We hire out material handlers to scrap yards and want a hydraulic orange peel grab with six tines to go with them.
The first grabs must be at work with customers this season, where our own travelling fitters will look after them.

1. Closed, it holds 3,000 litres. Working load 10,000 kg; empty mass at most 5,700 kg.
2. It handles heavy, tangled scrap, mostly pieces over 1 m long. Fines may fall through. Every tine must keep biting when its neighbours are blocked.
3. Each tine closes with at least 90 kN m about its pivot at any opening. All six close within 11 s.
4. The carrier gives oil at 300 bar through two DN 19 lines, 200 l/min to close and 120 l/min to open. There is no electricity at the boom.
5. If a supply hose bursts, the load stays held.
6. It hangs on the carrier's pin: eye bore 85 mm, eye thickness 180 mm, clear radius round the pin 95 mm.
7. Open, at most 4.2 m across. Closed, at most 3.4 m from top to points.
8. With a full load, it stands a side pull of 30 kN at the points.
9. Life: 300,000 bites outdoors before any structural repair.
10. Falling scrap must not reach the working surfaces of the drives, or any oil line beyond the two supply tails.
11. A fitter can change any pin or drive with its neighbours in place.
12. We need 12 a year at no more than EUR 45,000 each, with at most EUR 10,000 of tooling in all.
13. The maker is a heavy plate and machine shop. Its lathe can't finish a bored tube longer than 0.5 m, and its mill takes work up to 1.5 x 0.8 x 0.5 m.

**Design reasoning**

## Loads that scrap puts on the grab

- **Hanging:** 10,000 kg and the 5,700 kg limit give 154 kN.
- **Side pull:** 30 kN at the points, about 2.8 m below the head joint, gives 84 kN m.
- **Stall:** a blocked tine takes its drive's full force, perhaps on every bite. This sizes the tines, pins and core.

## Tines that don't wait for each other

| Choice | Taken | Rejected, and why |
|---|---|---|
| Drive | one ram per tine, all in parallel | One central ram needs 6 x 90 = 540 kN m. On a 0.3 m lever that is 1,800 kN, or a 276 mm bore, and one blocked tine stops all six. |
| Tine | 390 mm shell on a box spine | Shells that meet at the belly add about 0.73 m x 0.98 m x 157 kg/m² = 112 kg each. The grab would then weigh 5.8 t. |
| Ram | barrel up | With the rod up, both hose ends would travel with the tine. |

The narrow shells leave 0.73 m between neighbours at the belly, which suits scrap over 1 m long. The closed profile, taken as a body of revolution up to the frame, holds 0.18 + 2.47 + 0.36 = 3.0 m³.

## Bore: strong enough, yet quick enough

The rod pin sits 365 mm from the tine pivot. A swing of 70° takes a stroke of 420 mm. The ram's true lever is shortest when open, at 281 mm. Seals take 5%.

| Bore | Least closing moment | Closing time at 200 l/min |
|---|---|---|
| 110 | 76 kN m | 7.2 s |
| **125** | **98 kN m** | **9.3 s** |
| 140 | 123 kN m | 11.6 s |

Of these, only 125 mm meets both limits, before pin friction. It pushes with 30 MPa x 12,272 mm² = 368 kN and, with an 80 mm rod, pulls with 217 kN. Even if the ram were only rod over its extended 1,248 mm, its Euler load would be about 2,670 kN, which is more than it takes to yield the rod, so buckling doesn't govern.

The barrel is 150 x 12.5 tube. Its hoop stress is 30 x (75² + 62.5²)/(75² − 62.5²) = 166 MPa. The lathe can't finish the whole barrel, so a short threaded collar is welded to the plain tube and the two are honed together.

Closing ends with the piston on the gland, so the ram's force stays inside the cylinder. Opening ends on a 60 mm bar between the cheeks, 5.5 mm before the piston reaches the cap. Both ends are cushioned.

## A tine that is a box where it bends

At the longest lever, 368 x 0.365 = 134 kN m. If the scrap pushes square to the leg, 0.9 m below the pivot, the point carries 149 kN. The stress is highest round the arch, and nearly even there. At a typical section the moment is 149 x 1.285 = 191 kN m.

Two 25 mm sides, a 20 mm back and the 20 mm shell give a section modulus of about 950 cm³ there, so the stress is about 200 MPa. S355 of this thickness yields at 345, so it carries a single stall; the life of the arch's seams is still to be worked out. Only the shell, which scrap rubs, is 450 HB wear steel. Sloping shoulders prop the shell's overhang.

The points wear and take the knocks, so they are separate alloy steel castings. At 72 a year, one sand pattern suits better than a dearer forging die; its price is still to be asked. Closed, neighbouring points stand about 6 mm apart.

## The core carries every ram

The rams push up on ears under the head and down through the tines on the cheeks below. Between them a hexagonal core of 30 mm plate is in tension: 6 x 368 x 0.94 = 2,076 kN. The smallest section runs through six hand holes at the corners and has 20,260 mm², which gives 102 MPa before bending, itself to be worked out before release. The holes therefore have full round ends. Each ear runs down the core in a tapered tail, which spreads its force.

## Taking the side pull through a joint that opens

An eye welded straight to the head would close the top of the core for good. A bolted flange leaves a 340 mm opening, through which the oil distributor passes with its elbows on.

Eight M20 screws at 180 kN each, less 154 kN hanging, press the 464/340 mm seat together. It opens at 1,286 x 0.089 = 115 kN m, against 84 needed. A pilot in the opening thickens the flange to 60 mm under the eye.

## Pins and bushes

- **Cylinder pins, 70 mm:** 184 kN a side on a 53 mm arm at the rod end gives 9.8 kN m and about 290 MPa. Quenched and tempered 42CrMo4 yields at 650.
- **Cylinder bushes:** 368 kN on 2 x 36 x 70 mm is 73 MPa, which calls for greased bronze.
- **Tine pins, 90 mm:** with the load at the point, at most (368 + 149) kN on 2 x 70 x 90 mm, or 41 MPa.

Each nut clamps its washer on the pin's shoulder, so the fork isn't squeezed. Dust lips close the bushes.

## Oil lines inside the steel

Two short pipes, each continued by a hose, go down behind the covers to a holding valve and distributor inside the core. The valve locks both ends of the rams, and each side has a relief at 330 bar. Twelve branch hoses leave through windows in the core. A folded guard travels with each rod and slides over its barrel. Round a barrel, its square upper end would let 30 mm pieces drop in at the two outer corners, so a plate welded across them leaves only a 3 mm slit. The inner corners lie under the leaning barrel.

## What the shop makes, and how

| Pieces | Material | Process and what it asks |
|---|---|---|
| Core, cheeks, ears, tine sides | S355 | cut from plate; tabs locate core and ears |
| Shells | wear steel 450 HB | cut, rolled, welded preheated |
| Backs, shoulders | S355 | cut, rolled |
| Tips | 42CrMo4 | sand cast, quenched and tempered, then hardened further at the point only |
| Hubs, pivot and rod bosses | S355 | turned, bored after welding |
| Lifting eye and its flange | S355 | flame-cut, milled |
| Barrels, rods | S355 | sawn tube and bar; honed, or ground and chromed |
| Caps, collars | S355 | turned, welded |
| Glands, pistons | C45 | turned, seal seats in one chucking |
| Pins | 42CrMo4 | turned, induction hardened, ground |
| Bushes | phosphor bronze | turned, grooved |
| Covers, guards | S235 | laser, folded |
| Distributor | S355 | milled from round bar |

Bought: holding valve, seals, cushion rings, hoses, fittings, nuts, screws and grease nipples.

## Boring parallel axes on a small mill

Neither the whole frame nor a whole tine fits the mill. Each sixth of the frame is welded first, and its pivot and ear bores are machined together. The six segments then drop on their tabs into the bottom plate. The tine's root is likewise welded and bored before it joins the shell and leg.

After painting, the distributor goes in from above. Then come the tines, cylinders, hoses, eye, guards and covers. Each pin comes out with its neighbours in place. The hand holes behind the covers reach the hose nuts and the valve's cartridges.

## Check against the brief

The model still lacks the changes that are called for below before release: a check valve and vented relief on each ram, stronger ears at the head, rubber lips on the guards, and stronger or moved blocks on the frame's rim.

| Need | Verdict |
|---|---|
| 3,000 litres | met, 3.0 m³ |
| 10,000 kg load | met; 154 kN puts about 10 MPa beside the eye's bore, where S355 this thick yields at 285, and 19 kN on each flange screw, preloaded to 180 |
| Mass up to 5,700 kg | met, 5,140 kg |
| Independent bite | met; the least loaded tine moves first |
| 90 kN m at any opening | met by calculation, but narrowly; 98 when open, and about 92 after pin friction at an assumed 0.15, so the moment must be measured on a first tine before release, and the ram's lever lengthened if it falls short |
| Close in 11 s | 9.3 s at full flow; the cushions slow about 20 mm at each end of the stroke, so the whole time is to be tested |
| Carrier's oil, no electricity | met; but oil runs at 16.6 m/s through the 16 mm couplings, so pressure loss is to be tested |
| Supply hose burst | missed until each ram is locked by itself: the load is held with the grab closed, but part-open, oil can still pass from one ram to another, so the grip is to be tested. A burst branch hose lies behind the valve and isn't covered, so it can drop the load. Before release, each ram needs a pilot-operated check valve with its own relief, bolted straight to the cap, which also stops oil passing between rams. The relief must be vented, or oil locked in the line would raise its setting; the valve's room and cost are to be worked out |
| Carrier's pin | met; bore 85 mm, thickness 180 mm, eye radius 86 mm against 95 |
| 4.2 m open, 3.4 m closed | met, 3.82 m and 3.07 m |
| 30 kN side pull | met; the joint opens at 115 kN m against 84, and the flange is estimated to yield only above 100 kN at the points |
| 300,000 bites | missed if every bite stalls: the seam between ear and head is estimated at about 100,000. It lies in plain view for inspection. A weld's life goes with the inverse cube of its stress, so three times the life allows 1/∛3 = 0.69 of the present stress: before release, the ears must be made stronger at the head, at some cost in mass, and the next weakest seam worked out. Thicker plate alone won't do: it would take 30/0.69 = 43.5 mm, and 44 mm leaves 8 mm of the head's arm for a 31 mm fillet, so the arms must be laid out anew with the ears |
| Protection from scrap | missed for fines; pieces of scrap are kept out by core, covers and guards. The guards are open toward the core, so fines can reach the rods, and the wipers must keep them out. That falls short of the need: before release, rubber lips must close the open side, parting round the hose fittings, and also what the end plate leaves open at the guard's upper end; their fixing is to be worked out and their wear tested. The supply tails stay exposed |
| Changing pins and drives | met by the order of assembly; time to be tested |
| Price and tooling | not costed, which must be done before release; served by plate weldments, wear steel only in the shells, one small casting and cylinders made in-house |
| At work this season | not shown; the lead times of castings and valves, and the time for the changes above, are to be worked out |

One more hazard stays open: blocks on the frame's rim catch knocks from outside before the points meet. They are dressed to a 0.1 mm gap at the trial fit. If a gap is lost, the block stops the ram close to the pivot and is overloaded, so fitters must check it. Before release, the blocks and their welds must be made to carry the closed ram's 368 x 0.31/0.095 = 1,200 kN a tine, or be moved further from the pivot.

design.py (build123d, millimetres) builds the pieces and their assembly, and ends with product, the parts list, where each made piece names the folder of its shop programs. Its other words: bodies: what moves as one, the first standing still; joins: how the copies of a body hold; joints: a tree, each at 0 in the pose drawn; stops: copies that meet at the end of a range; loops: pins that close a linkage; cables: drawn only; order: each copy with the way it comes from, and how far; show: about six seconds of the product at work; stands: false if it is held, hung or bolted down; mounted: what a wall, door or bench holds; part_of: the larger machine; digs: goes into the ground; carries: the load of its use; yearly: how many are made in a year; spec: the ratings, loads, sizes and flows of such a product; drives: what moves each axis; tools: tool points with their payload; tolerances: datums, sizes and fits that matter, by piece. Part 1 of 3:

FILE: design.py
"""Hydraulic orange peel grab, six tines, 3000 litres. It stands open on its tips."""
import math

from build123d import *


def sin(degrees):
    return math.sin(math.radians(degrees))


def cos(degrees):
    return math.cos(math.radians(degrees))


def tan(degrees):
    return math.tan(math.radians(degrees))


def polar(radius, degrees):
    return Vector(radius * cos(degrees), radius * sin(degrees))


def bearing_of(vector):
    return math.degrees(math.atan2(vector.Y, vector.X))


# ---------------------------------------------------------------- axes (R: from the centre line, Z: above the ground)
TINES = 6
PITCH = 360 / TINES
PIVOT_R, PIVOT_Z = 440, 900
HEAD_PIN_R, HEAD_PIN_Z = 345, 1995
ROD_PIN_R, ROD_PIN_Z = 625, 1215
CLOSED_TIP_R = 25  # the points all but touch; each tip is set to this at the trial fit
TINE_PIN_D, CYLINDER_PIN_D = 90, 70
PIN_PLAY = 0.12
FIT_UP = 0.15  # between welded plates that follow a cut or rolled edge
SPIGOT_PLAY = 0.5  # a side, in a cut hole
TAB_L, TAB_PLAY, TAB_SLOT = 22, 1, 37  # a tab of the frame bears on the inner side of its slot, and the rest is welded up
LEAD_IN = 1
BAR, LITRES_A_MINUTE, SEAL_FRICTION = 300, 200, 0.05
EMPTY_KG = 5140
WORKING_LOAD_KG, CLOSING_KN_M = 10000, 90
COARSE = {10: 1.5, 12: 1.75, 16: 2, 20: 2.5}
CLEARANCE = {10: 11, 12: 13.5, 16: 17.5, 20: 22, 30: 33}

# ---------------------------------------------------------------- frame
BOTTOM_Z, BOTTOM_T, BOTTOM_R, BOTTOM_HALF = 677, 30, 430, 135
HATCH_OPENING_D, HATCH_D, HATCH_T, HATCH_DRAIN_D = 280, 390, 12, 20
HATCH_SCREW, HATCH_SCREW_L, HATCH_SCREW_R, HATCH_SINK_D = 12, 30, 168, 27  # sunk, out of the scrap's way
CORE_R, CORE_T, CORE_TAB = 235, 30, 80  # the radius is that of the hexagonal core's outer faces
CORE_WINDOW_Z, CORE_WINDOW = 1745, (56, 300)  # the way for a ram's two hoses
CORE_NOTCH_Z, CORE_NOTCH = 1390, (62, 310)  # a round-ended hand hole behind each cover, level with the outlets' nuts and the valve
BULKHEAD_Z, BULKHEAD_T, BULKHEAD_HOLE_D, BULKHEAD_DRAIN_R, BULKHEAD_DRAIN_D = 1195, 20, 100, 180, 40
CHEEK_INSIDE, CHEEK_T, CHEEK_R = 105, 30, 103
CHEEK_KNEE_R, CHEEK_KNEE_Z = 455, 1088
PIVOT_BOSS_D, PIVOT_BOSS_H = 160, 6
PIVOT_BOSS_SPIGOT, PIVOT_BOSS_PROUD = 140, 2  # its thrust face stands clear of the cheek and the weld
DECK_Z, DECK_T, DECK_R = 1190, 25, 380
SHELF_Z, SHELF_T, SHELF_FROM, SHELF_TO = 1076, 15, 292, 456
BRIDGE_T, BRIDGE_L = 20, 118
CLOSED_STOP_T, CLOSED_STOP_FACE, CLOSED_STOP_DEPTH = 60, (50, 140), 32
CLOSED_STOP_HEEL, CLOSED_STOP_GAP = 150, 0.1  # dressed to this gap at the trial fit
OPEN_STOP, OPEN_STOP_Z = 60, 1012  # square bar
HEAD_Z, HEAD_T, HEAD_R, HEAD_ARM_R, HEAD_ARM_HALF, HEAD_LUG_R, HEAD_LUG_HALF = 2070, 48, 270, 327, 102, 316, 34
HEAD_OPENING_D, HEAD_DRAIN_D = 340, 7  # each thread of the flange drains into the core
EAR_INSIDE, EAR_T, EAR_R = 50, 30, 60
EAR_TAIL_Z, EAR_TAIL_W, EAR_TAIL_END, EAR_THROAT_R = 1760, 60, 8, 60  # a tapered tail leads the ram's force down into the core
EAR_TAB = 60
FLANGE_T, FLANGE_D, FLANGE_CHAMFER = 37, 464, 4
FLANGE_PILOT, FLANGE_PILOT_PLAY = 23, 0.4  # it thickens the flange under the eye, and takes side loads off the screws
FLANGE_WASHER = (21, 37, 3)  # ISO 7089 M20
FLANGE_SCREW, FLANGE_SCREW_L, FLANGE_SCREWS, FLANGE_SCREW_R, HEAD_THREAD_DEPTH = 20, 70, 8, 195, 34
DOWEL_D, DOWEL_L, DOWEL_ANGLE, DOWEL_DEPTH, DOWEL_PLAY, DOWEL_TIGHT = 20, 70, 240, 20, 0.1, 0.03
EYE_Z, EYE_R, EYE_T, EYE_BORE = 2318, 86, 180, 85
EYE_TENON, EYE_TENON_L = 150, 52
FLOOR_Z = BOTTOM_Z + BOTTOM_T
FLANGE_Z = HEAD_Z + HEAD_T
CORE_INSIDE = CORE_R - CORE_T
CHEEK_OUTSIDE = CHEEK_INSIDE + CHEEK_T

# ---------------------------------------------------------------- tine (x outward and y upward from its pivot)
SHELL_T, SHELL_HALF, SHELL_ROOT_HALF, SHELL_FLARE = 20, 195, 100, (165, 335)
SHELL_DRAIN_AT, SHELL_DRAIN = 208, (56, 28)
ARCH, ARCH_R, ROOT_SLOPE = Vector(830, -105), 445, 36
BACK, BACK_R, BACK_T, BACK_HALF = Vector(785, -105), 662, 20, 85  # the radius is that of its underside
BACK_SLOPE, BACK_LEAN, BACK_START = 22, 6.5, 275
PLUG_ANGLE, PLUG_SIZE, PLUG_GAP = 63, (290, 104), (2, FIT_UP)
SIDE_OUTSIDE, SIDE_SEAM = 80, 745
SIDE_T = 25
SHELL_CORNER_Z, NOSE_Z, TIP_Z = 352, 410, 200
NOSE_ANGLE, NOSE_BEND_R = 10, 75
SHOULDER_T, SHOULDER_W, SHOULDER_SLOPE, SHOULDER_ROOT, SHOULDER_NOSE_H = 10, 80, 50, 198, 60
DOUBLER_T, DOUBLER_TOE, DOUBLER_HOLE_AT, DOUBLER_HOLE_D = 20, 500, Vector(279, 194), 100
TINE_EAR_R, TINE_WAIST = 67, (Vector(118, 235), Vector(86, 195))
HEEL, HEEL_PLATE_T, HEEL_PLATE_H = Vector(-30, 162), 20, 76
DIAPHRAGM_T, DIAPHRAGM_VENT, ROOT_DIAPHRAGM_AT, POCKET_SLOPE = 20, 25, 488, 18
HUB_D, HUB_RECESS_D, HUB_RECESS, ROD_BOSS_D = 160, 136, 5, 100
# flanged bushes: (pin, seat, length in the seat, flange, its thickness, outside of the dust lip on the flange)
TINE_BUSH, EYE_BUSH = (TINE_PIN_D, 100, 70, 120, 6.5, 132), (CYLINDER_PIN_D, 80, 36, 88, 8, 100)
BUSH_TIGHT, GREASE_GROOVE_W, GREASE_GROOVE_DEPTH, LIP_PRESS = 0.09, 6, 1.5, 0.3
LIP_RESERVE = 0.5  # what still presses a dust lip when its joint has floated to the other side
# half of the tip's section at its root, at its point and at its blunt end: (across, above the shell's face)
TIP_ROOT = [(105, 0), (107, 20), (88, 23), (48, 66), (45, 110), (22, 114), (20, 128)]
TIP_POINT = [(17, 3.5), (19, 12), (20, 17), (21, 42), (19, 57), (16, 65), (14, 73)]
TIP_END, TIP_BLUNT = [(9, 4), (11, 12), (12, 17), (13, 38), (12, 51), (11, 57), (9, 62)], 12
SIDE_INSIDE = SIDE_OUTSIDE - SIDE_T
HUB_HALF = SIDE_OUTSIDE + DOUBLER_T
LEVER = Vector(ROD_PIN_R - PIVOT_R, ROD_PIN_Z - PIVOT_Z)
ALONG, ABOVE = polar(1, ROOT_SLOPE), polar(1, ROOT_SLOPE + 90)  # along the shell's root, and off its face
ROOT_RUN, ROOT_DROP = ARCH.dot(ALONG), -ARCH.dot(ABOVE) - ARCH_R
LEG_X = ARCH.X + ARCH_R
SEAT_H = SHELL_T + FIT_UP  # where the spine's plates stand, above the shell's face
SEAT_R, UNDER_BACK_R = ARCH_R + SEAT_H, BACK_R - FIT_UP
ROOT_R = ROOT_DROP - SEAT_H
NOSE_Y, TIP_Y = NOSE_Z - PIVOT_Z, TIP_Z - PIVOT_Z
SHOULDER_TOP_H = SEAT_H + SHOULDER_W * sin(SHOULDER_SLOPE)
SHOULDER_FOOT = SIDE_OUTSIDE + FIT_UP + SHOULDER_W * cos(SHOULDER_SLOPE)
POINT = Vector(LEG_X + TIP_END[0][1], -PIVOT_Z)
SWING = bearing_of(POINT) + math.degrees(math.acos((CLOSED_TIP_R - PIVOT_R) / POINT.length))

# ---------------------------------------------------------------- cylinder (S: from the head pin toward the rod pin)
BORE, BARREL_D, ROD_D = 125, 150, 80
CYLINDER_EYE_R, CYLINDER_EYE_T, CYLINDER_EYE_FOOT, CYLINDER_EYE_HALF = 62, 80, 80, 47
CAP_L, CAP_TOP_D, CAP_CONE, CAP_SPIGOT, CAP_PORT_AT, CAP_SPOT = 50, 132, 7, 5, 22, 2
PORT, PORT_PITCH, PORT_DEPTH, PORT_WAY, PORT_SPOT_D = 22, 1.5, 17, 12, 32  # ISO 9974-1 M22 x 1.5
# The barrel's two seams are V butts, welded through onto the cap's spigot and the collar's lip and dressed flush under the guard
SEAM_ANGLE, SEAM_ROOT_FACE, REGISTER_PLAY, COLLAR_LIP_D, COLLAR_LIP = 30, 1.5, 0.06, 128, 2
PORT_BOSS_D, PORT_BOSS_H, PORT_BOSS_BEVEL, PORT_BOSS_SPIGOT, COLLAR_SEAT_D, COLLAR_WAY = 34, 28, 8, 5, 18, 10
BARREL_L, COLLAR_L, COLLAR_BORE_L, COLLAR_RELIEF_D, COLLAR_RELIEF_W = 470, 82, 51, 129, 12
GLAND_THREAD, GLAND_PITCH, THREAD_RELIEF = 132, 2, 4
GLAND_SEAT, GLAND_FLANGE, GLAND_FLANGE_D, GLAND_PLAY, GLAND_ROD_PLAY = 72, 8, 148, 0.1, 0.6
GLAND_WRENCH_R, GLAND_WRENCH_D, GLAND_WRENCH_DEPTH, GLAND_WAY_D = 56, 10, 8, 8
PISTON_L, PISTON_PLAY, PISTON_POCKET = 50, 0.6, 18
PISTON_SCREW, PISTON_SCREW_PITCH, PISTON_SCREW_L, PISTON_COUNTERBORE = 30, 2, 100, (47, 36)
ROD_RELIEF, ROD_THREAD_DEPTH = 30, 82
# End cushions: the piston's spear enters the cap and its sleeve the gland; the trapped oil then leaves through the split of a ring
SPEAR_BORE, SPEAR_BORE_L, SPEAR_L, SLEEVE_D, SLEEVE_L, CUSHION_PLAY = 63, 40, 26, 90, 20, 0.6
THROTTLE_D, THROTTLE_R = 3, 53.5  # a jet beside the gland's ring keeps the trapped oil within the seals' rating
# grooves: (start from the gland's nose or the piston's crown, width, diameter of the floor)
PISTON_BANDS, PISTON_SEAL, PISTON_O_RING, SPEAR_RING = ((2.5, 15, 120), (32.5, 15, 120)), (21, 8.1, 104), (38, 7, 84.8), (-22, 4, 57)
GLAND_O_RINGS, GLAND_GALLERY = ((3.5, 7.5, 116.6), (32, 7.5, 116.6)), (15, 13, 116.6)
GLAND_RING, GLAND_CHAMBER, GLAND_BAND, GLAND_CUP = (4, 4, 96), (12, 14, 98), (29, 20, 85), (53, 12.5, 95)
GLAND_WIPER, GLAND_THROAT = (71, 5, 88), (76, 4, 85.5)
BACKING_T, BAND_SPLIT, SEAL_LEAD = 1.5, 4, 4
SEAL_SQUEEZE = 0.12  # the share of its section by which a seal is drawn into what it presses on
CROSSHEAD_T, CROSSHEAD_HALF, CROSSHEAD_RELIEF = 50, 70, 3
GUARD_T, GUARD_HALF, GUARD_REACH, GUARD_BEND_R, GUARD_FROM, GUARD_TO = 6, 84, 85, 8, 102, 745
GUARD_SCREW, GUARD_SCREW_L, GUARD_SCREW_S, GUARD_SCREW_HALF = 16, 35, 721, 45
GUARD_PAD_T, GUARD_PAD_HALF, GUARD_PAD_H, GUARD_PAD_CORNER = 8, 71, 60, 12
RAM = Vector(ROD_PIN_R - HEAD_PIN_R, ROD_PIN_Z - HEAD_PIN_Z)
BARREL_S = CYLINDER_EYE_FOOT + CAP_L
COLLAR_S = BARREL_S + BARREL_L
GLAND_S, GLAND_L = COLLAR_S + COLLAR_L - GLAND_SEAT, GLAND_SEAT + GLAND_FLANGE
STROKE = (RAM - LEVER + LEVER.rotate(Axis.Z, -SWING)).length - RAM.length
# Closed, the cushioned piston lands on the gland, so that the ram's force stays inside the cylinder. Open, it is 5.5 off the cap.
ROD_END_S = RAM.length - CYLINDER_EYE_FOOT
ROD_L = round(ROD_END_S + STROKE - GLAND_S + PISTON_POCKET, 1)
ROD_S = ROD_END_S - ROD_L
PISTON_S = ROD_S + PISTON_POCKET - PISTON_L
CROSSHEAD_SIDE = GUARD_HALF - GUARD_T

# ---------------------------------------------------------------- pins: (diameter, grip, head, across its flats, washer under the nut)
TINE_PIN = (TINE_PIN_D, 2 * (CHEEK_OUTSIDE + PIVOT_BOSS_H), 104, 94, 6)
HEAD_PIN = (CYLINDER_PIN_D, 2 * (EAR_INSIDE + EAR_T), 90, 78, 8)
ROD_PIN = (CYLINDER_PIN_D, 2 * HUB_HALF, 90, 78, 8)
PIN_HEAD_H, PIN_THREAD, PIN_PITCH, PIN_TAIL, PIN_CHAMFER = 12, 42, 3, 37, 3
PIN_RELIEF, PIN_NECK, PIN_RELIEF_R = (4.5, 37.6), (4, 1.7), 1.5  # (width, floor), (width, depth), corner
PIN_FLOAT = 1  # the nut clamps the washer on the pin's shoulder, and doesn't draw the fork together
NUT_AF, NUT_H, NUT_CROWN, NUT_CROWN_D, NUT_SLOT = 65, 33, 10, 58, 9  # DIN 937 M42 x 3
LOCK_PIN_D, LOCK_PIN_L, LOCK_PIN_AT = 8, 60, 28
NIPPLE, NIPPLE_PITCH, NIPPLE_DEPTH, GREASE_OUT_D = 16, 1.5, 12, 6  # DIN 3404 M16 x 1.5
TINE_GREASE_AT = 18  # off the pin's middle, in the room between the two bushes
PIVOT_WASHER_D, WASHER_D, KEEPER, KEEPER_L, KEEPER_GAP, ROD_KEEPER_ANGLE = 115, 92, 12, 60, 1, 38

# ---------------------------------------------------------------- covers (R: along the gap between two tines)
COVER_T, COVER_BEND_R, COVER_LEAN, COVER_UNDERCUT, COVER_WING_ANGLE = 4, 4, 10, 30, 53
COVER_FACE, COVER_TOP_HALF, COVER_KNEE_HALF = 545, 77, 137
COVER_CHIN, COVER_WAIST_HALF, COVER_WAIST_AT, COVER_LIP, COVER_LIP_HALF = 126, 114, 85, 45, 116
COVER_WING, COVER_WING_CLEAR = ((48, 42), (452, 64)), 12  # its two corners: along the fold, out from it; 6 clear of the guard
COVER_LIP_R, COVER_TOP_Z, COVER_TOP, COVER_PIPE_SLOT = 376, 1928, 48, 32
COVER_SCREW, COVER_SCREW_L, COVER_LIP_SCREW, COVER_TOP_SCREW = 12, 20, (78, 22), (34, 17)  # across, from the fold
COVER_HOLE_D, COVER_SCREW_HEAD = 16, (26, 2.4, 21, 6.6, 8)  # ISO 7380-2: flange, its height, dome, its height, key
COVER_BAR_T, COVER_BAR_H, COVER_BAR_HALF, COVER_BRACKET_T, COVER_BRACKET_HALF, COVER_BRACKET_R = 20, 54, 98, 20, 52, 343
COVER_BRACKET_HORN, COVER_BRACKET_FLARE_R = 28, 304  # half its width on the core, clear of the ears' welds; where it is full width

# ---------------------------------------------------------------- hydraulics
SUPPLY_R, SUPPLY_ANGLES = 320, (270, 90)
SUPPLY, SUPPLY_PITCH, SUPPLY_BORE = 27, 2, 19  # ISO 9974-1 M27 x 2
SOCKET_D, SOCKET_L, SOCKET_Z = 42, 66, 2060
PIPE_D, PIPE_WALL, PIPE_L, PIPE_GRIP, UNION_H, UNION_AF = 25, 3, 160, 14, 30, 46
DISTRIBUTOR_AF, DISTRIBUTOR_H, CLOSE_PORTS_H, OPEN_PORTS_H = 160, 170, 125, 40
CLOSE_GALLERY_D, OPEN_GALLERY_D, OPEN_GALLERY_Y = 24, 20, 46
PLUG_Y, PLUG_THREAD, PLUG_PITCH, PLUG_DEPTH, PLUG_ROOM, PLUG_HEAD_D = 28, 33, 2, 20, 52, 40
DISTRIBUTOR_SCREW, DISTRIBUTOR_SCREW_L, DISTRIBUTOR_SCREW_R, DISTRIBUTOR_SCREW_ANGLES = 12, 35, 66, (30, 150, 210, 330)
VALVE, VALVE_SCREW, VALVE_SCREW_L, VALVE_SCREWS = (92, 150, 100), 10, 120, (72, 84)
VALVE_PORT_H, VALVE_WAY, CARTRIDGE_AF, CARTRIDGE_L, CHECKS_H, RELIEFS_Y = 28, 20, 27, 25, 80, 30
# hose fittings; adaptor, swivel nut and ferrule are drawn as one piece of their whole length
# (thread, its pitch, stud length, across flats, bore, hose, length, an elbow's stand-off)
BRANCH = (PORT, PORT_PITCH, 14, 27, 10, 24, 85, 32)
LONG_BRANCH = (*BRANCH[:7], 70)
MAIN = (SUPPLY, SUPPLY_PITCH, 16, 38, 16, 30, 90, 46)
INNER_MAIN = (33, 2, 18, 41, SUPPLY_BORE, MAIN[5], 110, 0)  # ISO 9974-1 M33 x 2
CAP_HOSE_BEND_Z, ROD_HOSE_BEND_Z, ROD_HOSE_BEND_R, ROD_HOSE_STRAIGHT = 1675, 1545, 103, 153  # the branch hoses may bend to 90
DISTRIBUTOR_Z = BULKHEAD_Z + BULKHEAD_T
VALVE_Z = DISTRIBUTOR_Z + DISTRIBUTOR_H
PIPE_Z = SOCKET_Z - UNION_H + PIPE_GRIP - PIPE_L
ELBOW_ANGLES = (42, -20)
COUPLINGS_AT, COUPLING_L, HOSE_GRIP = ((645, 270, 60), (388, 270, 385)), 115, 28
# the two supply hoses lie over the head and hang down between the first two tines: (x, y, z, bend radius) of each corner
HOSE_DRAPES = ([(205, -92, 2200, 500), (350, 130, 2165, 160), (455, 228, 1420, 2000), (645, 270, 300, 800)],
               [(325, 208, 2168, 130), (402, 262, 1400, 2000), (424, 270, 850, 1500), (388, 270, 545, 400)])

UP = (Align.CENTER, Align.CENTER, Align.MIN)
DOWN = (Align.CENTER, Align.CENTER, Align.MAX)


# ================================================================ helpers
def touch(point, centre, radius, hand):
    """Where a line from the point meets the circle as a tangent; hand 1 or -1 chooses the side."""
    ray = Vector(point) - Vector(centre)
    return Vector(centre) + polar(radius, bearing_of(ray) + hand * math.degrees(math.acos(radius / ray.length)))


def outline(*points):
    """A sketch bounded by straight lines."""
    with BuildSketch() as sketch:
        with BuildLine():
            Polyline(*points, close=True)
        make_face()
    return sketch.sketch


def mirrored(*half):
    """A sketch from its right half."""
    return outline(*half, *[(-x, y) for x, y in reversed(half)])


def twelve_sided(radius, half):
    """A plate with a side of twice that half-width under each tine."""
    return outline(*[Vector(radius, side * half).rotate(Axis.Z, k * PITCH) for k in range(TINES) for side in (-1, 1)])


def turned(*points):
    """Revolves a section of (diameter, z) points about Z."""
    revolve(Plane.XZ * outline(*[(d / 2, z) for d, z in points]), Axis.Z)


def groove(start, width, floor, mouth, corner=0):
    """Cuts a ring groove about Z between two diameters."""
    with BuildSketch() as section:
        add(outline((floor / 2, start), (mouth / 2, start), (mouth / 2, start + width), (floor / 2, start + width)))
        if corner:
            fillet(section.vertices().group_by(Axis.X)[0], corner)
    revolve(Plane.XZ * section.sketch, Axis.Z, mode=Mode.SUBTRACT)


def drilled(places, d, depth, point=140):
    """Blind holes with the drill's point, down from each place."""
    for place in places:
        revolve(place * Plane.XZ.location * outline((0, 1), (d / 2, 1), (d / 2, -depth), (0, -depth - d / 2 / tan(point / 2))), Plane(place).location.z_axis, mode=Mode.SUBTRACT)


def tapped(places, d, depth, pitch=None):
    """Blind threads, drilled three pitches deeper."""
    pitch = pitch or COARSE[d]
    drilled(places, round(d - pitch + 0.01, 1), depth + 3 * pitch)
    with Locations(*places):
        Cylinder(d / 2, depth, align=DOWN, mode=Mode.SUBTRACT)


def past_fold(plane, fold, thickness):
    """The plane of the flange beyond a fold (from, to, angle, inside radius): x along the fold, y away from it."""
    start, end, angle, radius = fold
    edge = plane.location * Pos(Vector(start)) * Rot(0, 0, bearing_of(Vector(end) - Vector(start)))
    axis = thickness + radius if angle > 0 else -radius
    return Plane(edge * Pos(0, 0, axis) * Rot(angle, 0, 0) * Pos(0, 0, -axis))


def add_flange(plane, fold, thickness, flange):
    """Adds a fold and its flange to the sheet that lies on the plane."""
    start, end, angle, radius = fold
    width = (Vector(end) - Vector(start)).length
    edge = plane.location * Pos(Vector(start)) * Rot(0, 0, bearing_of(Vector(end) - Vector(start)))
    axis = (edge * Pos(0, 0, thickness + radius if angle > 0 else -radius)).x_axis
    section = edge * Plane.XZ.location * outline((0, 0), (width, 0), (width, thickness), (0, thickness))
    revolve(section, axis if angle > 0 else axis.reverse(), abs(angle))
    beyond = past_fold(plane, fold, thickness)
    extrude(beyond * flange, thickness, dir=beyond.z_dir)
    return beyond


def plate(sketch, thickness):
    """A flat piece of that outline."""
    with BuildPart() as part:
        extrude(sketch, thickness, dir=(0, 0, 1))
    return part.part


def ring(bore, outside, width):
    """A plain ring on z = 0."""
    with BuildPart() as part:
        Cylinder(outside / 2, width, align=UP)
        Hole(bore / 2)
    return part.part


def on_circle(radius, angles, z=0):
    return [Pos(polar(radius, a) + Vector(0, 0, z)) for a in angles]


TINE_ANGLES = [k * PITCH for k in range(TINES)]
GAP_ANGLES = [a + PITCH / 2 for a in TINE_ANGLES]
FLANGE_ANGLES = [k * 360 / FLANGE_SCREWS for k in range(FLANGE_SCREWS)]
DIAGONALS = (45, 135, 225, 315)
FLIP = Rot(180, 0, 0)


# ================================================================ frame
def make_bottom_plate():
    with BuildPart() as part:
        with BuildSketch():
            add(twelve_sided(BOTTOM_R, BOTTOM_HALF))
            with PolarLocations(CORE_INSIDE - FIT_UP + TAB_SLOT / 2, TINES):
                Rectangle(TAB_SLOT, CORE_TAB + 2 * TAB_PLAY, mode=Mode.SUBTRACT)
        extrude(amount=BOTTOM_T)
        Hole(HATCH_OPENING_D / 2)
        with Locations(*on_circle(HATCH_SCREW_R, GAP_ANGLES)):
            Hole(HATCH_SCREW / 2)
    return part.part


def make_hatch():
    with BuildPart() as part:
        Cylinder(HATCH_D / 2, HATCH_T, align=UP)
        with Locations(*[at * FLIP for at in on_circle(HATCH_SCREW_R, GAP_ANGLES)]):
            CounterSinkHole(CLEARANCE[HATCH_SCREW] / 2, HATCH_SINK_D / 2, HATCH_T, 90)
        Hole(HATCH_DRAIN_D / 2)
    return part.part


def make_core_plate():
    half = CORE_INSIDE * tan(PITCH / 2) - FIT_UP / 2
    with BuildPart() as part:
        with BuildSketch():
            Rectangle(2 * half, HEAD_Z - FLOOR_Z, align=(Align.CENTER, Align.MIN))
            Rectangle(CORE_TAB, TAB_L, align=(Align.CENTER, Align.MAX))
            with Locations(*[(hand * (EAR_INSIDE - FIT_UP + TAB_SLOT / 2), HEAD_PIN_Z - FLOOR_Z) for hand in (-1, 1)]):
                Rectangle(TAB_SLOT, EAR_TAB + 2 * TAB_PLAY, mode=Mode.SUBTRACT)
            with Locations((0, CORE_WINDOW_Z - FLOOR_Z)):
                SlotOverall(CORE_WINDOW[1], CORE_WINDOW[0], rotation=90, mode=Mode.SUBTRACT)
            with Locations(*[(x, CORE_NOTCH_Z - FLOOR_Z) for x in (-half, half)]):
                SlotOverall(CORE_NOTCH[1], 2 * CORE_NOTCH[0], rotation=90, mode=Mode.SUBTRACT)
        extrude(amount=CORE_T)
    return part.part


def make_bulkhead():
    with BuildPart() as part:
        with BuildSketch():
            RegularPolygon(CORE_INSIDE - FIT_UP, TINES, major_radius=False, rotation=PITCH / 2)
            Circle(BULKHEAD_HOLE_D / 2, mode=Mode.SUBTRACT)
            with Locations(*on_circle(BULKHEAD_DRAIN_R, GAP_ANGLES)):
                Circle(BULKHEAD_DRAIN_D / 2, mode=Mode.SUBTRACT)
            with Locations(*on_circle(DISTRIBUTOR_SCREW_R, DISTRIBUTOR_SCREW_ANGLES)):
                Circle(CLEARANCE[DISTRIBUTOR_SCREW] / 2, mode=Mode.SUBTRACT)
        extrude(amount=BULKHEAD_T)
    return part.part


def by_pivot(r, z):
    return Vector(r - PIVOT_R, z - PIVOT_Z)


def make_cheek():
    toe, knee = by_pivot(BOTTOM_R - 2, FLOOR_Z), by_pivot(CHEEK_KNEE_R, CHEEK_KNEE_Z)
    low, high = touch(toe, (0, 0), CHEEK_R, 1), touch(knee, (0, 0), CHEEK_R, -1)
    with BuildPart() as part:
        with BuildSketch():
            with BuildLine():
                Polyline(high, knee, by_pivot(DECK_R, DECK_Z), by_pivot(CORE_R, DECK_Z), by_pivot(CORE_R, FLOOR_Z), toe, low)
                ThreePointArc(low, (CHEEK_R, 0), high)
            make_face()
            Circle(PIVOT_BOSS_SPIGOT / 2 + SPIGOT_PLAY, mode=Mode.SUBTRACT)
        extrude(amount=CHEEK_T)
    return part.part


def make_pivot_boss():
    """Welded round its collar on the cheek's outer face, z = 0, and round its spigot on the inner; then bored in line."""
    d, c, inner = TINE_PIN_D, LEAD_IN, -CHEEK_T - PIVOT_BOSS_PROUD
    with BuildPart() as part:
        turned((d, inner + 2 * c), (d + 4 * c, inner), (PIVOT_BOSS_SPIGOT - 2 * PIVOT_BOSS_PROUD, inner), (PIVOT_BOSS_SPIGOT, -CHEEK_T), (PIVOT_BOSS_SPIGOT, 0),
               (PIVOT_BOSS_D, 0), (PIVOT_BOSS_D, PIVOT_BOSS_H - c), (PIVOT_BOSS_D - 2 * c, PIVOT_BOSS_H), (d + 4 * c, PIVOT_BOSS_H), (d, PIVOT_BOSS_H - 2 * c))
    return part.part


def make_deck():
    """One of six sectors, from the middle of one tine to that of the next. It is pushed in along the gap, x, until it meets the core."""
    near = CORE_R + FIT_UP
    edge = [Vector(r, t).rotate(Axis.Z, -PITCH / 2) for r, t in ((near, FIT_UP / 2), (DECK_R, FIT_UP / 2), (DECK_R, CHEEK_INSIDE))]
    return plate(outline((near / cos(PITCH / 2), 0), *edge, *[(p.X, -p.Y) for p in reversed(edge)]), DECK_T)


def make_shelf():
    """Ties the cheeks of two neighbouring tines together."""
    apex = (CHEEK_OUTSIDE + FIT_UP) / sin(PITCH / 2)
    return plate(mirrored(*[((r - apex) * tan(PITCH / 2), r - SHELF_FROM) for r in (SHELF_FROM, SHELF_TO)]), SHELF_T)


def make_bridge():
    """Spans the two cheeks of one tine, and sheds scrap from the pivot."""
    return plate(mirrored((CHEEK_INSIDE - FIT_UP, 0), (CHEEK_INSIDE - FIT_UP, BRIDGE_L)), BRIDGE_T)


def on_shell(run, height=0):
    """A point of the tine: so far along the shell's root from the pivot, and so high above its face."""
    return ALONG * run + ABOVE * (height - ROOT_DROP)


def make_closed_stop():
    """Welded along a cheek and over the rim of the bottom plate; it catches the closed shell when a knock from outside stretches the ram."""
    face = [on_shell(run, -CLOSED_STOP_GAP) for run in CLOSED_STOP_FACE]
    near, far, lip = (p.rotate(Axis.Z, -SWING) for p in (*face, on_shell(CLOSED_STOP_FACE[1], -CLOSED_STOP_DEPTH)))
    rim, heel = by_pivot(BOTTOM_R + SPIGOT_PLAY, FLOOR_Z), by_pivot(BOTTOM_R - CLOSED_STOP_HEEL, FLOOR_Z)
    return plate(outline(heel, rim, (rim.X, lip.Y - 8), lip, far, near, (heel.X, near.Y)), CLOSED_STOP_T)


def make_open_stop():
    with BuildPart() as part:
        Box(OPEN_STOP, OPEN_STOP, 2 * (CHEEK_INSIDE - FIT_UP))
    return part.part


def make_ear():
    def by_pin(r, z):
        return Vector(r - HEAD_PIN_R, z - HEAD_PIN_Z)

    brow, foot = by_pin(HEAD_ARM_R, HEAD_Z), by_pin(CORE_R, EAR_TAIL_Z)
    high, low, throat = touch(brow, (0, 0), EAR_R, -1), Vector(0, -EAR_R), Vector(foot.X + EAR_TAIL_W, -EAR_R)
    with BuildPart() as part:
        with BuildSketch():
            with BuildLine():
                Polyline(high, brow, by_pin(CORE_R, HEAD_Z), foot, foot + Vector(EAR_TAIL_END, 0))
                FilletPolyline(foot + Vector(EAR_TAIL_END, 0), throat, low, radius=EAR_THROAT_R)
                ThreePointArc(low, (EAR_R, 0), high)
            make_face()
            with Locations((foot.X, 0)):
                Rectangle(TAB_L, EAR_TAB, align=(Align.MAX, Align.CENTER))
        extrude(amount=EAR_T)
        Hole(CYLINDER_PIN_D / 2)
        chamfer(part.edges().filter_by(GeomType.CIRCLE).filter_by(lambda e: abs(e.radius - CYLINDER_PIN_D / 2) < 0.01), LEAD_IN)
    return part.part


def make_head_plate():
    with BuildPart() as part:
        with BuildSketch() as star:
            Circle(HEAD_R)
            for angle in TINE_ANGLES[: TINES // 2]:
                Rectangle(2 * HEAD_ARM_R, 2 * HEAD_ARM_HALF, rotation=angle)
            Rectangle(2 * HEAD_LUG_R, 2 * HEAD_LUG_HALF, rotation=SUPPLY_ANGLES[0])
            Rectangle(2 * HEAD_LUG_R - 30, 4 * HEAD_LUG_HALF, rotation=SUPPLY_ANGLES[0])
            fillet([v for v in star.vertices() if Vector(v).length < HEAD_R + 1], 10)
            with Locations(*on_circle(SUPPLY_R, SUPPLY_ANGLES)):
                Circle(SOCKET_D / 2 + FIT_UP, mode=Mode.SUBTRACT)
        extrude(amount=HEAD_T)
        with Locations((0, 0, HEAD_T)):
            CounterSinkHole(HEAD_OPENING_D / 2, HEAD_OPENING_D / 2 + LEAD_IN, HEAD_T, 90)
        tapped(on_circle(FLANGE_SCREW_R, FLANGE_ANGLES, HEAD_T), FLANGE_SCREW, HEAD_THREAD_DEPTH)
        with Locations(*on_circle(FLANGE_SCREW_R, FLANGE_ANGLES)):
            Hole(HEAD_DRAIN_D / 2)
        dowel = on_circle(FLANGE_SCREW_R, [DOWEL_ANGLE], HEAD_T)
        drilled(dowel, DOWEL_D - 0.5, DOWEL_DEPTH, point=118)
        with Locations(*dowel):
            Hole((DOWEL_D - DOWEL_TIGHT) / 2, DOWEL_DEPTH)
    return part.part


FLANGE_PILOT_D, FLANGE_WINDOW = HEAD_OPENING_D - FLANGE_PILOT_PLAY, (EYE_TENON + 2 * TAB_PLAY, EYE_T + 2 * TAB_PLAY)


def make_eye_flange():
    """Its seat, z = 0, and its pilot are milled once the eye is welded in."""
    with BuildPart() as part:
        turned((0, -FLANGE_PILOT), (FLANGE_PILOT_D - 2 * LEAD_IN, -FLANGE_PILOT), (FLANGE_PILOT_D, LEAD_IN - FLANGE_PILOT), (FLANGE_PILOT_D, 0),
               (FLANGE_D, 0), (FLANGE_D, FLANGE_T - FLANGE_CHAMFER), (FLANGE_D - 2 * FLANGE_CHAMFER, FLANGE_T), (0, FLANGE_T))
        with Locations((0, 0, FLANGE_T)):
            Box(*FLANGE_WINDOW, FLANGE_T + FLANGE_PILOT, align=DOWN, mode=Mode.SUBTRACT)
        with Locations(*on_circle(FLANGE_SCREW_R, FLANGE_ANGLES)):
            Hole(CLEARANCE[FLANGE_SCREW] / 2)
        with Locations(*on_circle(FLANGE_SCREW_R, [DOWEL_ANGLE])):
            Hole((DOWEL_D + DOWEL_PLAY) / 2)
    return part.part


def make_lifting_eye():
    """Its tenon passes through the flange and is welded through from both sides."""
    foot = FLANGE_Z + FLANGE_T - EYE_Z
    with BuildPart() as part:
        with BuildSketch():
            with BuildLine():
                half = [(EYE_R, 0), (EYE_R, foot), (EYE_TENON / 2, foot), (EYE_TENON / 2, foot - EYE_TENON_L)]
                Polyline(*half, *[(-x, y) for x, y in reversed(half)])
                ThreePointArc((-EYE_R, 0), (0, EYE_R), (EYE_R, 0))
            make_face()
        extrude(amount=EYE_T)
        Hole(EYE_BORE / 2)
        chamfer(part.edges().filter_by(GeomType.CIRCLE).filter_by(lambda e: e.radius < EYE_R - 1), 2 * LEAD_IN)
    return part.part


def make_keeper_bar():
    with BuildPart() as part:
        Box(KEEPER, KEEPER_L, KEEPER, align=UP)
    return part.part


# ================================================================ tine
def on_arc(centre, radius, x):
    """The point above the centre of an arc, at that x."""
    return Vector(x, centre.Y + math.sqrt(radius**2 - (x - centre.X) ** 2))


def meet(point, angle, other, other_angle):
    """Where two lines cross."""
    a, b = polar(1, angle), polar(1, other_angle)
    return point + a * ((other - point).cross(b).Z / a.cross(b).Z)


BACK_CREST, BACK_KNEE = BACK + polar(UNDER_BACK_R, 90 + BACK_SLOPE), BACK + polar(UNDER_BACK_R, -BACK_LEAN)
BACK_FOOT = meet(BACK_CREST, BACK_SLOPE, Vector(BACK_START, 0), 90)


def under_back(y):
    """The x of the spine's outer edge on the leg."""
    return meet(BACK_KNEE, 90 - BACK_LEAN, Vector(0, y), 0).X


SHELL_ROLL = ((-SHELL_HALF, ROOT_RUN), (SHELL_HALF, ROOT_RUN), -90 - ROOT_SLOPE, ARCH_R)


def shell_root():
    with BuildSketch() as sketch:
        add(mirrored((SHELL_ROOT_HALF, 0), (SHELL_ROOT_HALF, SHELL_FLARE[0]), (SHELL_HALF, SHELL_FLARE[1]), (SHELL_HALF, ROOT_RUN)))
        with Locations((0, SHELL_DRAIN_AT)):
            SlotOverall(*SHELL_DRAIN, mode=Mode.SUBTRACT)
    return sketch.sketch


def shell_leg():
    top = PIVOT_Z + ARCH.Y
    return Pos(SHELL_HALF, 0) * mirrored((SHELL_HALF, 0), (SHELL_HALF, top - SHELL_CORNER_Z), (TIP_ROOT[1][0], top - TIP_Z - FIT_UP))


def make_shell():
    with BuildPart() as part:
        extrude(shell_root(), SHELL_T)
        add_flange(Plane.XY, SHELL_ROLL, SHELL_T, shell_leg())
    return part.part


BACK_RUN = (BACK_CREST - BACK_FOOT).length
BACK_ROLL = ((-BACK_HALF, BACK_RUN), (BACK_HALF, BACK_RUN), -90 - BACK_SLOPE - BACK_LEAN, BACK_R)
PLUG_TURN = 90 + BACK_SLOPE - PLUG_ANGLE  # from the start of the roll to the middle of the plug
PLUG_BLANK = [size - 2 * gap for size, gap in zip(PLUG_SIZE, PLUG_GAP)]
PLUG_AT = Pos(0, BACK_RUN, -BACK_R) * Rot(-PLUG_TURN, 0, 0)


def back_root():
    return mirrored((BACK_HALF, 0), (BACK_HALF, BACK_RUN))


def back_leg():
    to_nose, to_tip = ((BACK_KNEE.Y - y) / cos(BACK_LEAN) for y in (NOSE_Y, TIP_Y + BACK_T * sin(BACK_LEAN)))
    return Pos(BACK_HALF, 0) * mirrored((BACK_HALF, 0), (BACK_HALF, to_nose), (BACK_HALF - (NOSE_Z - TIP_Z) * tan(NOSE_ANGLE), to_tip))


def plug_room(length, width):
    """What a slot that is cut in the flat strip takes up once the strip is rolled about X."""
    sections = []
    for reach in (BACK_R - 2 * BACK_T, BACK_R + 2 * BACK_T):
        flat = [polar(width / 2, a) + Vector(0, (length - width) / 2) for a in range(0, 181, 10)]
        end = [Vector(p.X, reach * math.tan(p.Y / (BACK_R + BACK_T / 2)), reach) for p in flat]
        other = [Vector(-p.X, -p.Y, reach) for p in end]
        edges = [Edge.make_spline(end), Edge.make_line(end[-1], other[0]), Edge.make_spline(other), Edge.make_line(other[-1], end[0])]
        sections.append(Wire(edges))
    return Solid.make_loft(sections, ruled=True)


def make_back_strip():
    with BuildPart() as part:
        extrude(back_root(), BACK_T)
        add_flange(Plane.XY, BACK_ROLL, BACK_T, back_leg())
        add(PLUG_AT * plug_room(*PLUG_SIZE), mode=Mode.SUBTRACT)
    return part.part


def make_back_plug():
    """Closes the opening through which the spine is welded inside."""
    with BuildPart() as part:
        with BuildSketch(Plane.YZ):
            Circle(BACK_R + BACK_T)
            Circle(BACK_R, mode=Mode.SUBTRACT)
        extrude(amount=BACK_HALF, both=True)
        add(plug_room(*PLUG_BLANK), mode=Mode.INTERSECT)
    return part.part


def root_face(ear_end, *edges):
    """The outline that the side and the doubler share, round the hub and the rod pin, closed by their own edges."""
    under_heel, ear_start = Vector(HEEL.X, math.sqrt(ROOT_R**2 - HEEL.X**2)), LEVER - Vector(TINE_EAR_R, 0)
    with BuildSketch() as sketch:
        with BuildLine():
            ThreePointArc(on_shell(0, SEAT_H), (-ROOT_R, 0), under_heel)
            Polyline(under_heel, HEEL, *reversed(TINE_WAIST), ear_start)
            RadiusArc(ear_start, ear_end, TINE_EAR_R)
            add(list(edges))
        make_face()
        Circle(HUB_D / 2 + FIT_UP, mode=Mode.SUBTRACT)
        with Locations(LEVER):
            Circle(ROD_BOSS_D / 2 + FIT_UP, mode=Mode.SUBTRACT)
    return sketch.sketch


def make_root_side():
    ear_end, seam = LEVER + polar(TINE_EAR_R, 90 + BACK_SLOPE), SIDE_SEAM
    step = BACK_FOOT - polar(FIT_UP, BACK_SLOPE)
    top, low = on_arc(BACK, UNDER_BACK_R, seam), on_arc(ARCH, SEAT_R, seam)
    with BuildLine() as edge:
        Polyline(ear_end, meet(ear_end, BACK_SLOPE, step, BACK_SLOPE + 90), step, BACK_CREST)
        RadiusArc(BACK_CREST, top, UNDER_BACK_R)
        Line(top, low)
        RadiusArc(low, on_shell(ROOT_RUN, SEAT_H), -SEAT_R)
        Line(on_shell(ROOT_RUN, SEAT_H), on_shell(0, SEAT_H))
    return plate(root_face(ear_end, *edge.edges()), SIDE_T)


def make_doubler():
    ear_end, ledge = LEVER + polar(TINE_EAR_R, 60), SHOULDER_TOP_H + SHOULDER_T
    notch = ROOT_RUN - SHOULDER_ROOT - SHOULDER_T - FIT_UP
    with BuildLine() as edge:
        Polyline(ear_end, on_shell(DOUBLER_TOE, ledge), on_shell(notch, ledge), on_shell(notch, SEAT_H), on_shell(0, SEAT_H))
    with BuildPart() as part:
        extrude(root_face(ear_end, *edge.edges()), DOUBLER_T)
        with Locations(DOUBLER_HOLE_AT):
            Hole(DOUBLER_HOLE_D / 2)  # welded round inside
    return part.part


NOSE_FOLD_Y = NOSE_Y + (NOSE_BEND_R + SIDE_T) * tan(NOSE_ANGLE / 2)
NOSE_FOLD_X = under_back(NOSE_FOLD_Y - (NOSE_BEND_R + SIDE_T) * sin(NOSE_ANGLE))


def nose_fold(hand):
    """The leg side's lower end turns in toward the tip; hand 1 folds it up."""
    return (NOSE_FOLD_X, NOSE_FOLD_Y), (LEG_X + SEAT_H, NOSE_FOLD_Y), hand * NOSE_ANGLE, NOSE_BEND_R


def leg_side_flat():
    top, low = on_arc(BACK, UNDER_BACK_R, SIDE_SEAM + FIT_UP), on_arc(ARCH, SEAT_R, SIDE_SEAM + FIT_UP)
    ease = NOSE_FOLD_Y + 2 * SIDE_T
    with BuildSketch() as sketch:
        with BuildLine():
            RadiusArc(top, BACK_KNEE, UNDER_BACK_R)
            Polyline(BACK_KNEE, (under_back(ease), ease), *nose_fold(1)[:2], ARCH + Vector(SEAT_R, 0))
            RadiusArc(ARCH + Vector(SEAT_R, 0), low, -SEAT_R)
            Line(low, top)
        make_face()
    return sketch.sketch


def leg_side_nose():
    width = NOSE_FOLD_X - LEG_X - SEAT_H
    length = (NOSE_FOLD_Y - (NOSE_BEND_R + SIDE_T) * sin(NOSE_ANGLE) - TIP_Y - FIT_UP) / cos(NOSE_ANGLE)
    return outline((0, 0), (width, 0), (width, length), (NOSE_FOLD_X - under_back(TIP_Y), length))


def make_leg_side(hand):
    with BuildPart() as part:
        extrude(leg_side_flat(), SIDE_T)
        add_flange(Plane.XY, nose_fold(hand), SIDE_T, leg_side_nose())
    return part.part


def make_leg_side_left():
    return make_leg_side(1)


def make_leg_side_right():
    return make_leg_side(-1)


def make_shoulder(hand):
    """A sloping strip from the shell to the spine: straight, a cone round the arch, straight again. hand 1 lies on +z."""
    foot, slope = Vector(SEAT_H, SHOULDER_FOOT), polar(1, SHOULDER_SLOPE - 90)
    top, out = foot + slope * SHOULDER_W, polar(SHOULDER_T, SHOULDER_SLOPE)
    leg = Plane((LEG_X, ARCH.Y, 0), x_dir=(1, 0, 0), z_dir=(0, -1, 0))
    section = leg * outline(*[(p.X, hand * p.Y) for p in (foot, top, top + out, foot + out)])
    arch = Axis(ARCH, (0, 0, 1))
    with BuildPart() as part:
        extrude(section, ARCH.Y - NOSE_Y, dir=(0, -1, 0))
        revolve(section, arch, 90 + ROOT_SLOPE)
        extrude(section.rotate(arch, 90 + ROOT_SLOPE), SHOULDER_ROOT, dir=-ALONG)
    return part.part


def make_shoulder_left():
    return make_shoulder(-1)


def make_shoulder_right():
    return make_shoulder(1)


def make_shoulder_cap():
    reach = SHOULDER_W + SHOULDER_T / (sin(SHOULDER_SLOPE) * cos(SHOULDER_SLOPE)) / 2
    wide, high = reach * cos(SHOULDER_SLOPE), reach * sin(SHOULDER_SLOPE)
    return plate(outline((0, 0), (wide, 0), (wide, 4), (4, high), (0, high)), SHOULDER_T)


def nose_corners(hand):
    """The underside of the plate that carries the shoulder on to the tip."""
    end = TIP_Y + SHOULDER_T / 2
    spine = SIDE_OUTSIDE + FIT_UP - (NOSE_Y - end) * tan(NOSE_ANGLE)
    corners = [(SEAT_H, NOSE_Y - FIT_UP, SHOULDER_FOOT), (SHOULDER_TOP_H, NOSE_Y - FIT_UP, SIDE_OUTSIDE + FIT_UP),
               (SHOULDER_NOSE_H, end, spine), (SEAT_H, end, spine + (SHOULDER_NOSE_H - SEAT_H) / tan(SHOULDER_SLOPE))]
    return [Vector(LEG_X + h, y, hand * z) for h, y, z in corners]


def nose_plane(hand):
    a, b, _, d = nose_corners(hand)
    return Plane(a, x_dir=b - a, z_dir=(b - a).cross(d - a))


def make_nose_plate():
    return plate(outline(*[tuple(nose_plane(1).to_local_coords(p))[:2] for p in nose_corners(1)]), SHOULDER_T)


def make_tip():
    """Cast; z runs from its root face to the point, y off the shell's face."""
    with BuildPart() as part:
        loft([mirrored(*TIP_ROOT), Pos(0, 0, TIP_Z - TIP_BLUNT) * mirrored(*TIP_POINT), Pos(0, 0, TIP_Z) * mirrored(*TIP_END)], ruled=True)
    return part.part


def spine_plate(length, vent=None):
    """A plate that stands between the two sides of the spine."""
    with BuildPart() as part:
        Box(2 * (SIDE_INSIDE - FIT_UP), length, DIAPHRAGM_T, align=(Align.CENTER, Align.MIN, Align.MIN))
        if vent:
            with Locations((0, vent)):
                Hole(DIAPHRAGM_VENT / 2)
    return part.part


ROOT_DIAPHRAGM_FOOT = on_shell(ROOT_DIAPHRAGM_AT, SEAT_H)
CROWN_DIAPHRAGM_FOOT = Vector(SIDE_SEAM + DIAPHRAGM_T / 2, on_arc(ARCH, SEAT_R, SIDE_SEAM + DIAPHRAGM_T / 2).Y)
KNEE_DIAPHRAGM_FOOT = ARCH + Vector(SEAT_R, -DIAPHRAGM_T)
HEEL_TOP = HEEL + Vector(HEEL_PLATE_T + 7, -DIAPHRAGM_T - 6)


def make_root_diaphragm():
    """Blind, so that no rain runs down the spine to the tip."""
    return spine_plate(math.floor((meet(ROOT_DIAPHRAGM_FOOT, ROOT_SLOPE + 90, BACK_CREST, BACK_SLOPE) - ROOT_DIAPHRAGM_FOOT).length))


def make_crown_diaphragm():
    return spine_plate(math.floor(on_arc(BACK, UNDER_BACK_R, SIDE_SEAM - DIAPHRAGM_T / 2).Y - CROWN_DIAPHRAGM_FOOT.Y), 30)


def make_knee_diaphragm():
    return spine_plate(math.floor(BACK.X + UNDER_BACK_R - KNEE_DIAPHRAGM_FOOT.X), 30)


def make_pocket_floor():
    """Closes the spine under the rod eye."""
    wall = on_shell(ROOT_DIAPHRAGM_AT - DIAPHRAGM_T)
    reach = (meet(HEEL_TOP, POCKET_SLOPE, wall, ROOT_SLOPE + 90) - HEEL_TOP).length
    return spine_plate(math.floor(reach - DIAPHRAGM_T * tan(ROOT_SLOPE - POCKET_SLOPE)), 40)


def make_heel_plate():
    """Meets the open stop."""
    return plate(mirrored((SIDE_INSIDE - FIT_UP, 0), (SIDE_INSIDE - FIT_UP, HEEL_PLATE_H)), HEEL_PLATE_T)


def sleeve(bore, outside, length):
    """A turned ring on z = 0 with all edges broken."""
    with BuildPart() as part:
        Cylinder(outside / 2, length, align=UP)
        Hole(bore / 2)
        chamfer(part.edges().filter_by(GeomType.CIRCLE), LEAD_IN)
    return part.part


def make_hub():
    """Each end is recessed for the flange of a bush and its dust lip."""
    seat, c = TINE_BUSH[1], LEAD_IN
    end = [(seat, HUB_RECESS + c), (seat + 2 * c, HUB_RECESS), (HUB_RECESS_D, HUB_RECESS), (HUB_RECESS_D, 0), (HUB_D - 2 * c, 0), (HUB_D, c)]
    with BuildPart() as part:
        turned(*end, *[(d, 2 * HUB_HALF - z) for d, z in reversed(end)])
    return part.part


def make_rod_boss():
    return sleeve(CYLINDER_PIN_D, ROD_BOSS_D, HUB_HALF - EAR_INSIDE)

def grease_groove(bush):
    return -(bush[2] + GREASE_GROOVE_W) / 2, GREASE_GROOVE_W, bush[0] + 2 * GREASE_GROOVE_DEPTH


def flanged_bush(bush):
    """As turned: its bore closes to the pin's nominal size when it is pressed in, up to its flange at z = 0."""
    pin, seat, length, flange, rim, _ = bush
    bore, outside, c = pin + BUSH_TIGHT, seat + BUSH_TIGHT, LEAD_IN
    with BuildPart() as part:
        turned((bore, c - length), (bore + 2 * c, -length), (outside - 2 * c, -length), (outside, c - length), (outside, 0),
               (flange, 0), (flange, rim - c), (flange - 2 * c, rim), (bore + 2 * c, rim), (bore, rim - c))
        groove(*grease_groove(bush), pin - 1)
        with Locations((0, 0, rim)):  # on the unloaded side, this groove leads the grease along the bore and out to the thrust face
            Box(pin / 2 + GREASE_GROOVE_DEPTH, GREASE_GROOVE_W, length + rim, align=(Align.MIN, Align.CENTER, Align.MAX), mode=Mode.SUBTRACT)
    return part.part


def make_bush():
    return flanged_bush(TINE_BUSH)


LIP_ROOM, EYE_LIP_ROOM = CHEEK_INSIDE - PIVOT_BOSS_PROUD - HUB_HALF + HUB_RECESS, EAR_INSIDE - CYLINDER_EYE_T / 2


def v_ring(bush, room):
    """Grips the rim of a bush's flange, and runs on the fork so far away; its lip is folded back, as fitted."""
    seat, outside, width = bush[3], bush[5], room + LIP_PRESS
    bore = seat - SEAL_SQUEEZE * (outside - seat)
    with BuildPart() as part:
        turned((bore, 0), (outside, 0), (outside, 0.5 * width), (seat + 4, 0.55 * width), (outside - 1, width - 1), (outside - 3, width), (bore, 0.65 * width))
    return part.part


def make_dust_lip():
    return v_ring(TINE_BUSH, LIP_ROOM)


# ================================================================ pins
def grease_depths(pin):
    """From the head's face to the cross holes; a cylinder pin has one under the ring groove of each bush."""
    under_bush = (CYLINDER_EYE_T - EYE_BUSH[2]) / 2
    return [PIN_HEAD_H + pin[1] / 2 + at for at in ((-TINE_GREASE_AT,) if pin is TINE_PIN else (-under_bush, under_bush))]


def pin_profile(pin, stock=0):
    """(diameter, z) from the thread's end to the head, whose underside is z = 0."""
    d, grip, head, _, washer = pin
    d, shoulder = d - PIN_PLAY, -grip - PIN_FLOAT
    end = shoulder - washer - PIN_TAIL
    return [(PIN_THREAD - 2 * PIN_CHAMFER, end), (PIN_THREAD, end + PIN_CHAMFER), (PIN_THREAD, shoulder), (d - PIN_CHAMFER, shoulder),
            (d + 2 * stock, shoulder + PIN_CHAMFER + 2 * stock), (d + 2 * stock, 0), (head, 0), (head, PIN_HEAD_H - 2 * LEAD_IN), (head - 4 * LEAD_IN, PIN_HEAD_H)]


def make_pin(pin):
    d, grip, head, flats, washer = pin
    profile, shoulder = pin_profile(pin), -grip - PIN_FLOAT
    with BuildPart() as part:
        turned((0, profile[0][1]), *profile, (0, PIN_HEAD_H))
        groove(shoulder - PIN_RELIEF[0], *PIN_RELIEF, PIN_THREAD + 1, PIN_RELIEF_R)
        groove(-PIN_NECK[0], PIN_NECK[0], d - 2 * PIN_NECK[1], d + 1, PIN_RELIEF_R)
        with Locations((flats / 2 + 10, 0, 0), (-flats / 2 - 10, 0, 0)):
            Box(20, head, PIN_HEAD_H, align=UP, mode=Mode.SUBTRACT)
        drilled([Pos(0, 0, PIN_HEAD_H)], NIPPLE - NIPPLE_PITCH, grease_depths(pin)[-1] + 2)
        tapped([Pos(0, 0, PIN_HEAD_H)], NIPPLE, NIPPLE_DEPTH, NIPPLE_PITCH)
        drilled([Pos(d / 2, 0, PIN_HEAD_H - depth) * Rot(0, 90, 0) for depth in grease_depths(pin)], GREASE_OUT_D, d / 2)
        with Locations(Pos(0, 0, shoulder - washer - LOCK_PIN_AT) * Rot(0, 90, 0)):
            Hole(LOCK_PIN_D / 2, PIN_THREAD)
    return part.part


def make_tine_pin():
    return make_pin(TINE_PIN)


def make_head_pin():
    return make_pin(HEAD_PIN)


def make_rod_pin():
    return make_pin(ROD_PIN)


def make_pivot_washer():
    return ring(PIN_THREAD + 1, PIVOT_WASHER_D, TINE_PIN[4])


def make_washer():
    return ring(PIN_THREAD + 1, WASHER_D, HEAD_PIN[4])


def make_castle_nut():
    with BuildPart() as part:
        with BuildSketch():
            RegularPolygon(NUT_AF / 2, 6, major_radius=False, rotation=30)
        extrude(amount=NUT_H - NUT_CROWN)
        Cylinder(NUT_CROWN_D / 2, NUT_H, align=UP)
        Hole(PIN_THREAD / 2)
        with Locations(*[Pos(0, 0, NUT_H) * Rot(0, 0, a) for a in range(0, 180, 45)]):
            Box(NUT_AF, NUT_SLOT, NUT_CROWN, align=DOWN, mode=Mode.SUBTRACT)
    return part.part


def make_lock_pin():
    return ring(LOCK_PIN_D - 3, LOCK_PIN_D, LOCK_PIN_L)


def make_grease_nipple():
    with BuildPart() as part:
        with BuildSketch():
            RegularPolygon(8.5, 6, major_radius=False)
        extrude(amount=4)
        turned((0, -7), (NIPPLE, -7), (NIPPLE, 0), (10, 0), (10, 7), (16, 7), (16, 9), (12, 10), (0, 10))
    return part.part


# ================================================================ cylinder
def make_cylinder_eye():
    """Its foot looks to -y; a bush is pressed in from each side."""
    foot = Vector(CYLINDER_EYE_HALF, -CYLINDER_EYE_FOOT)
    neck = touch(foot, (0, 0), CYLINDER_EYE_R, 1)
    with BuildPart() as part:
        with BuildSketch():
            with BuildLine():
                Polyline(neck, foot, (-foot.X, foot.Y), (-neck.X, neck.Y))
                ThreePointArc((-neck.X, neck.Y), (0, CYLINDER_EYE_R), neck)
            make_face()
        extrude(amount=CYLINDER_EYE_T)
        Hole(EYE_BUSH[1] / 2)
        chamfer(part.edges().filter_by(GeomType.CIRCLE).group_by(SortBy.RADIUS)[0], LEAD_IN)
    return part.part


def make_eye_bush():
    return flanged_bush(EYE_BUSH)


def make_eye_dust_lip():
    return v_ring(EYE_BUSH, EYE_LIP_ROOM)


def seam(backing_d, z, way):
    """One side of a V butt at z, from its root face out to the barrel's skin; the piece lies toward way."""
    root = backing_d + 2 * SEAM_ROOT_FACE
    return [(root, z), (BARREL_D, z + way * (BARREL_D - root) / 2 * tan(SEAM_ANGLE))]


CAP_END, CAP_SPIGOT_D = CAP_L + CAP_SPIGOT, BORE - REGISTER_PLAY
CAP_PROFILE = [(CAP_TOP_D, 0), (BARREL_D, CAP_CONE), *reversed(seam(BORE, CAP_L, -1)), (CAP_SPIGOT_D, CAP_L), (CAP_SPIGOT_D, CAP_END - LEAD_IN), (CAP_SPIGOT_D - 2 * LEAD_IN, CAP_END)]
CAP_BORE = [(SPEAR_BORE + 2 * LEAD_IN, CAP_END), (SPEAR_BORE, CAP_END - 2 * LEAD_IN), (SPEAR_BORE, CAP_END - SPEAR_BORE_L)]
CAP_PORT = Pos(CAP_SPOT - BARREL_D / 2, 0, CAP_PORT_AT) * Rot(0, -90, 0)
CAP_WAY = (BARREL_D - SPEAR_BORE) / 2


def make_cap():
    with BuildPart() as part:
        turned((0, 0), *CAP_PROFILE, *CAP_BORE, (0, CAP_END - SPEAR_BORE_L))
        with Locations(CAP_PORT):
            Cylinder(PORT_SPOT_D / 2, 2 * CAP_SPOT, align=UP, mode=Mode.SUBTRACT)
        tapped([CAP_PORT], PORT, PORT_DEPTH, PORT_PITCH)
        drilled([CAP_PORT], PORT_WAY, CAP_WAY)
    return part.part
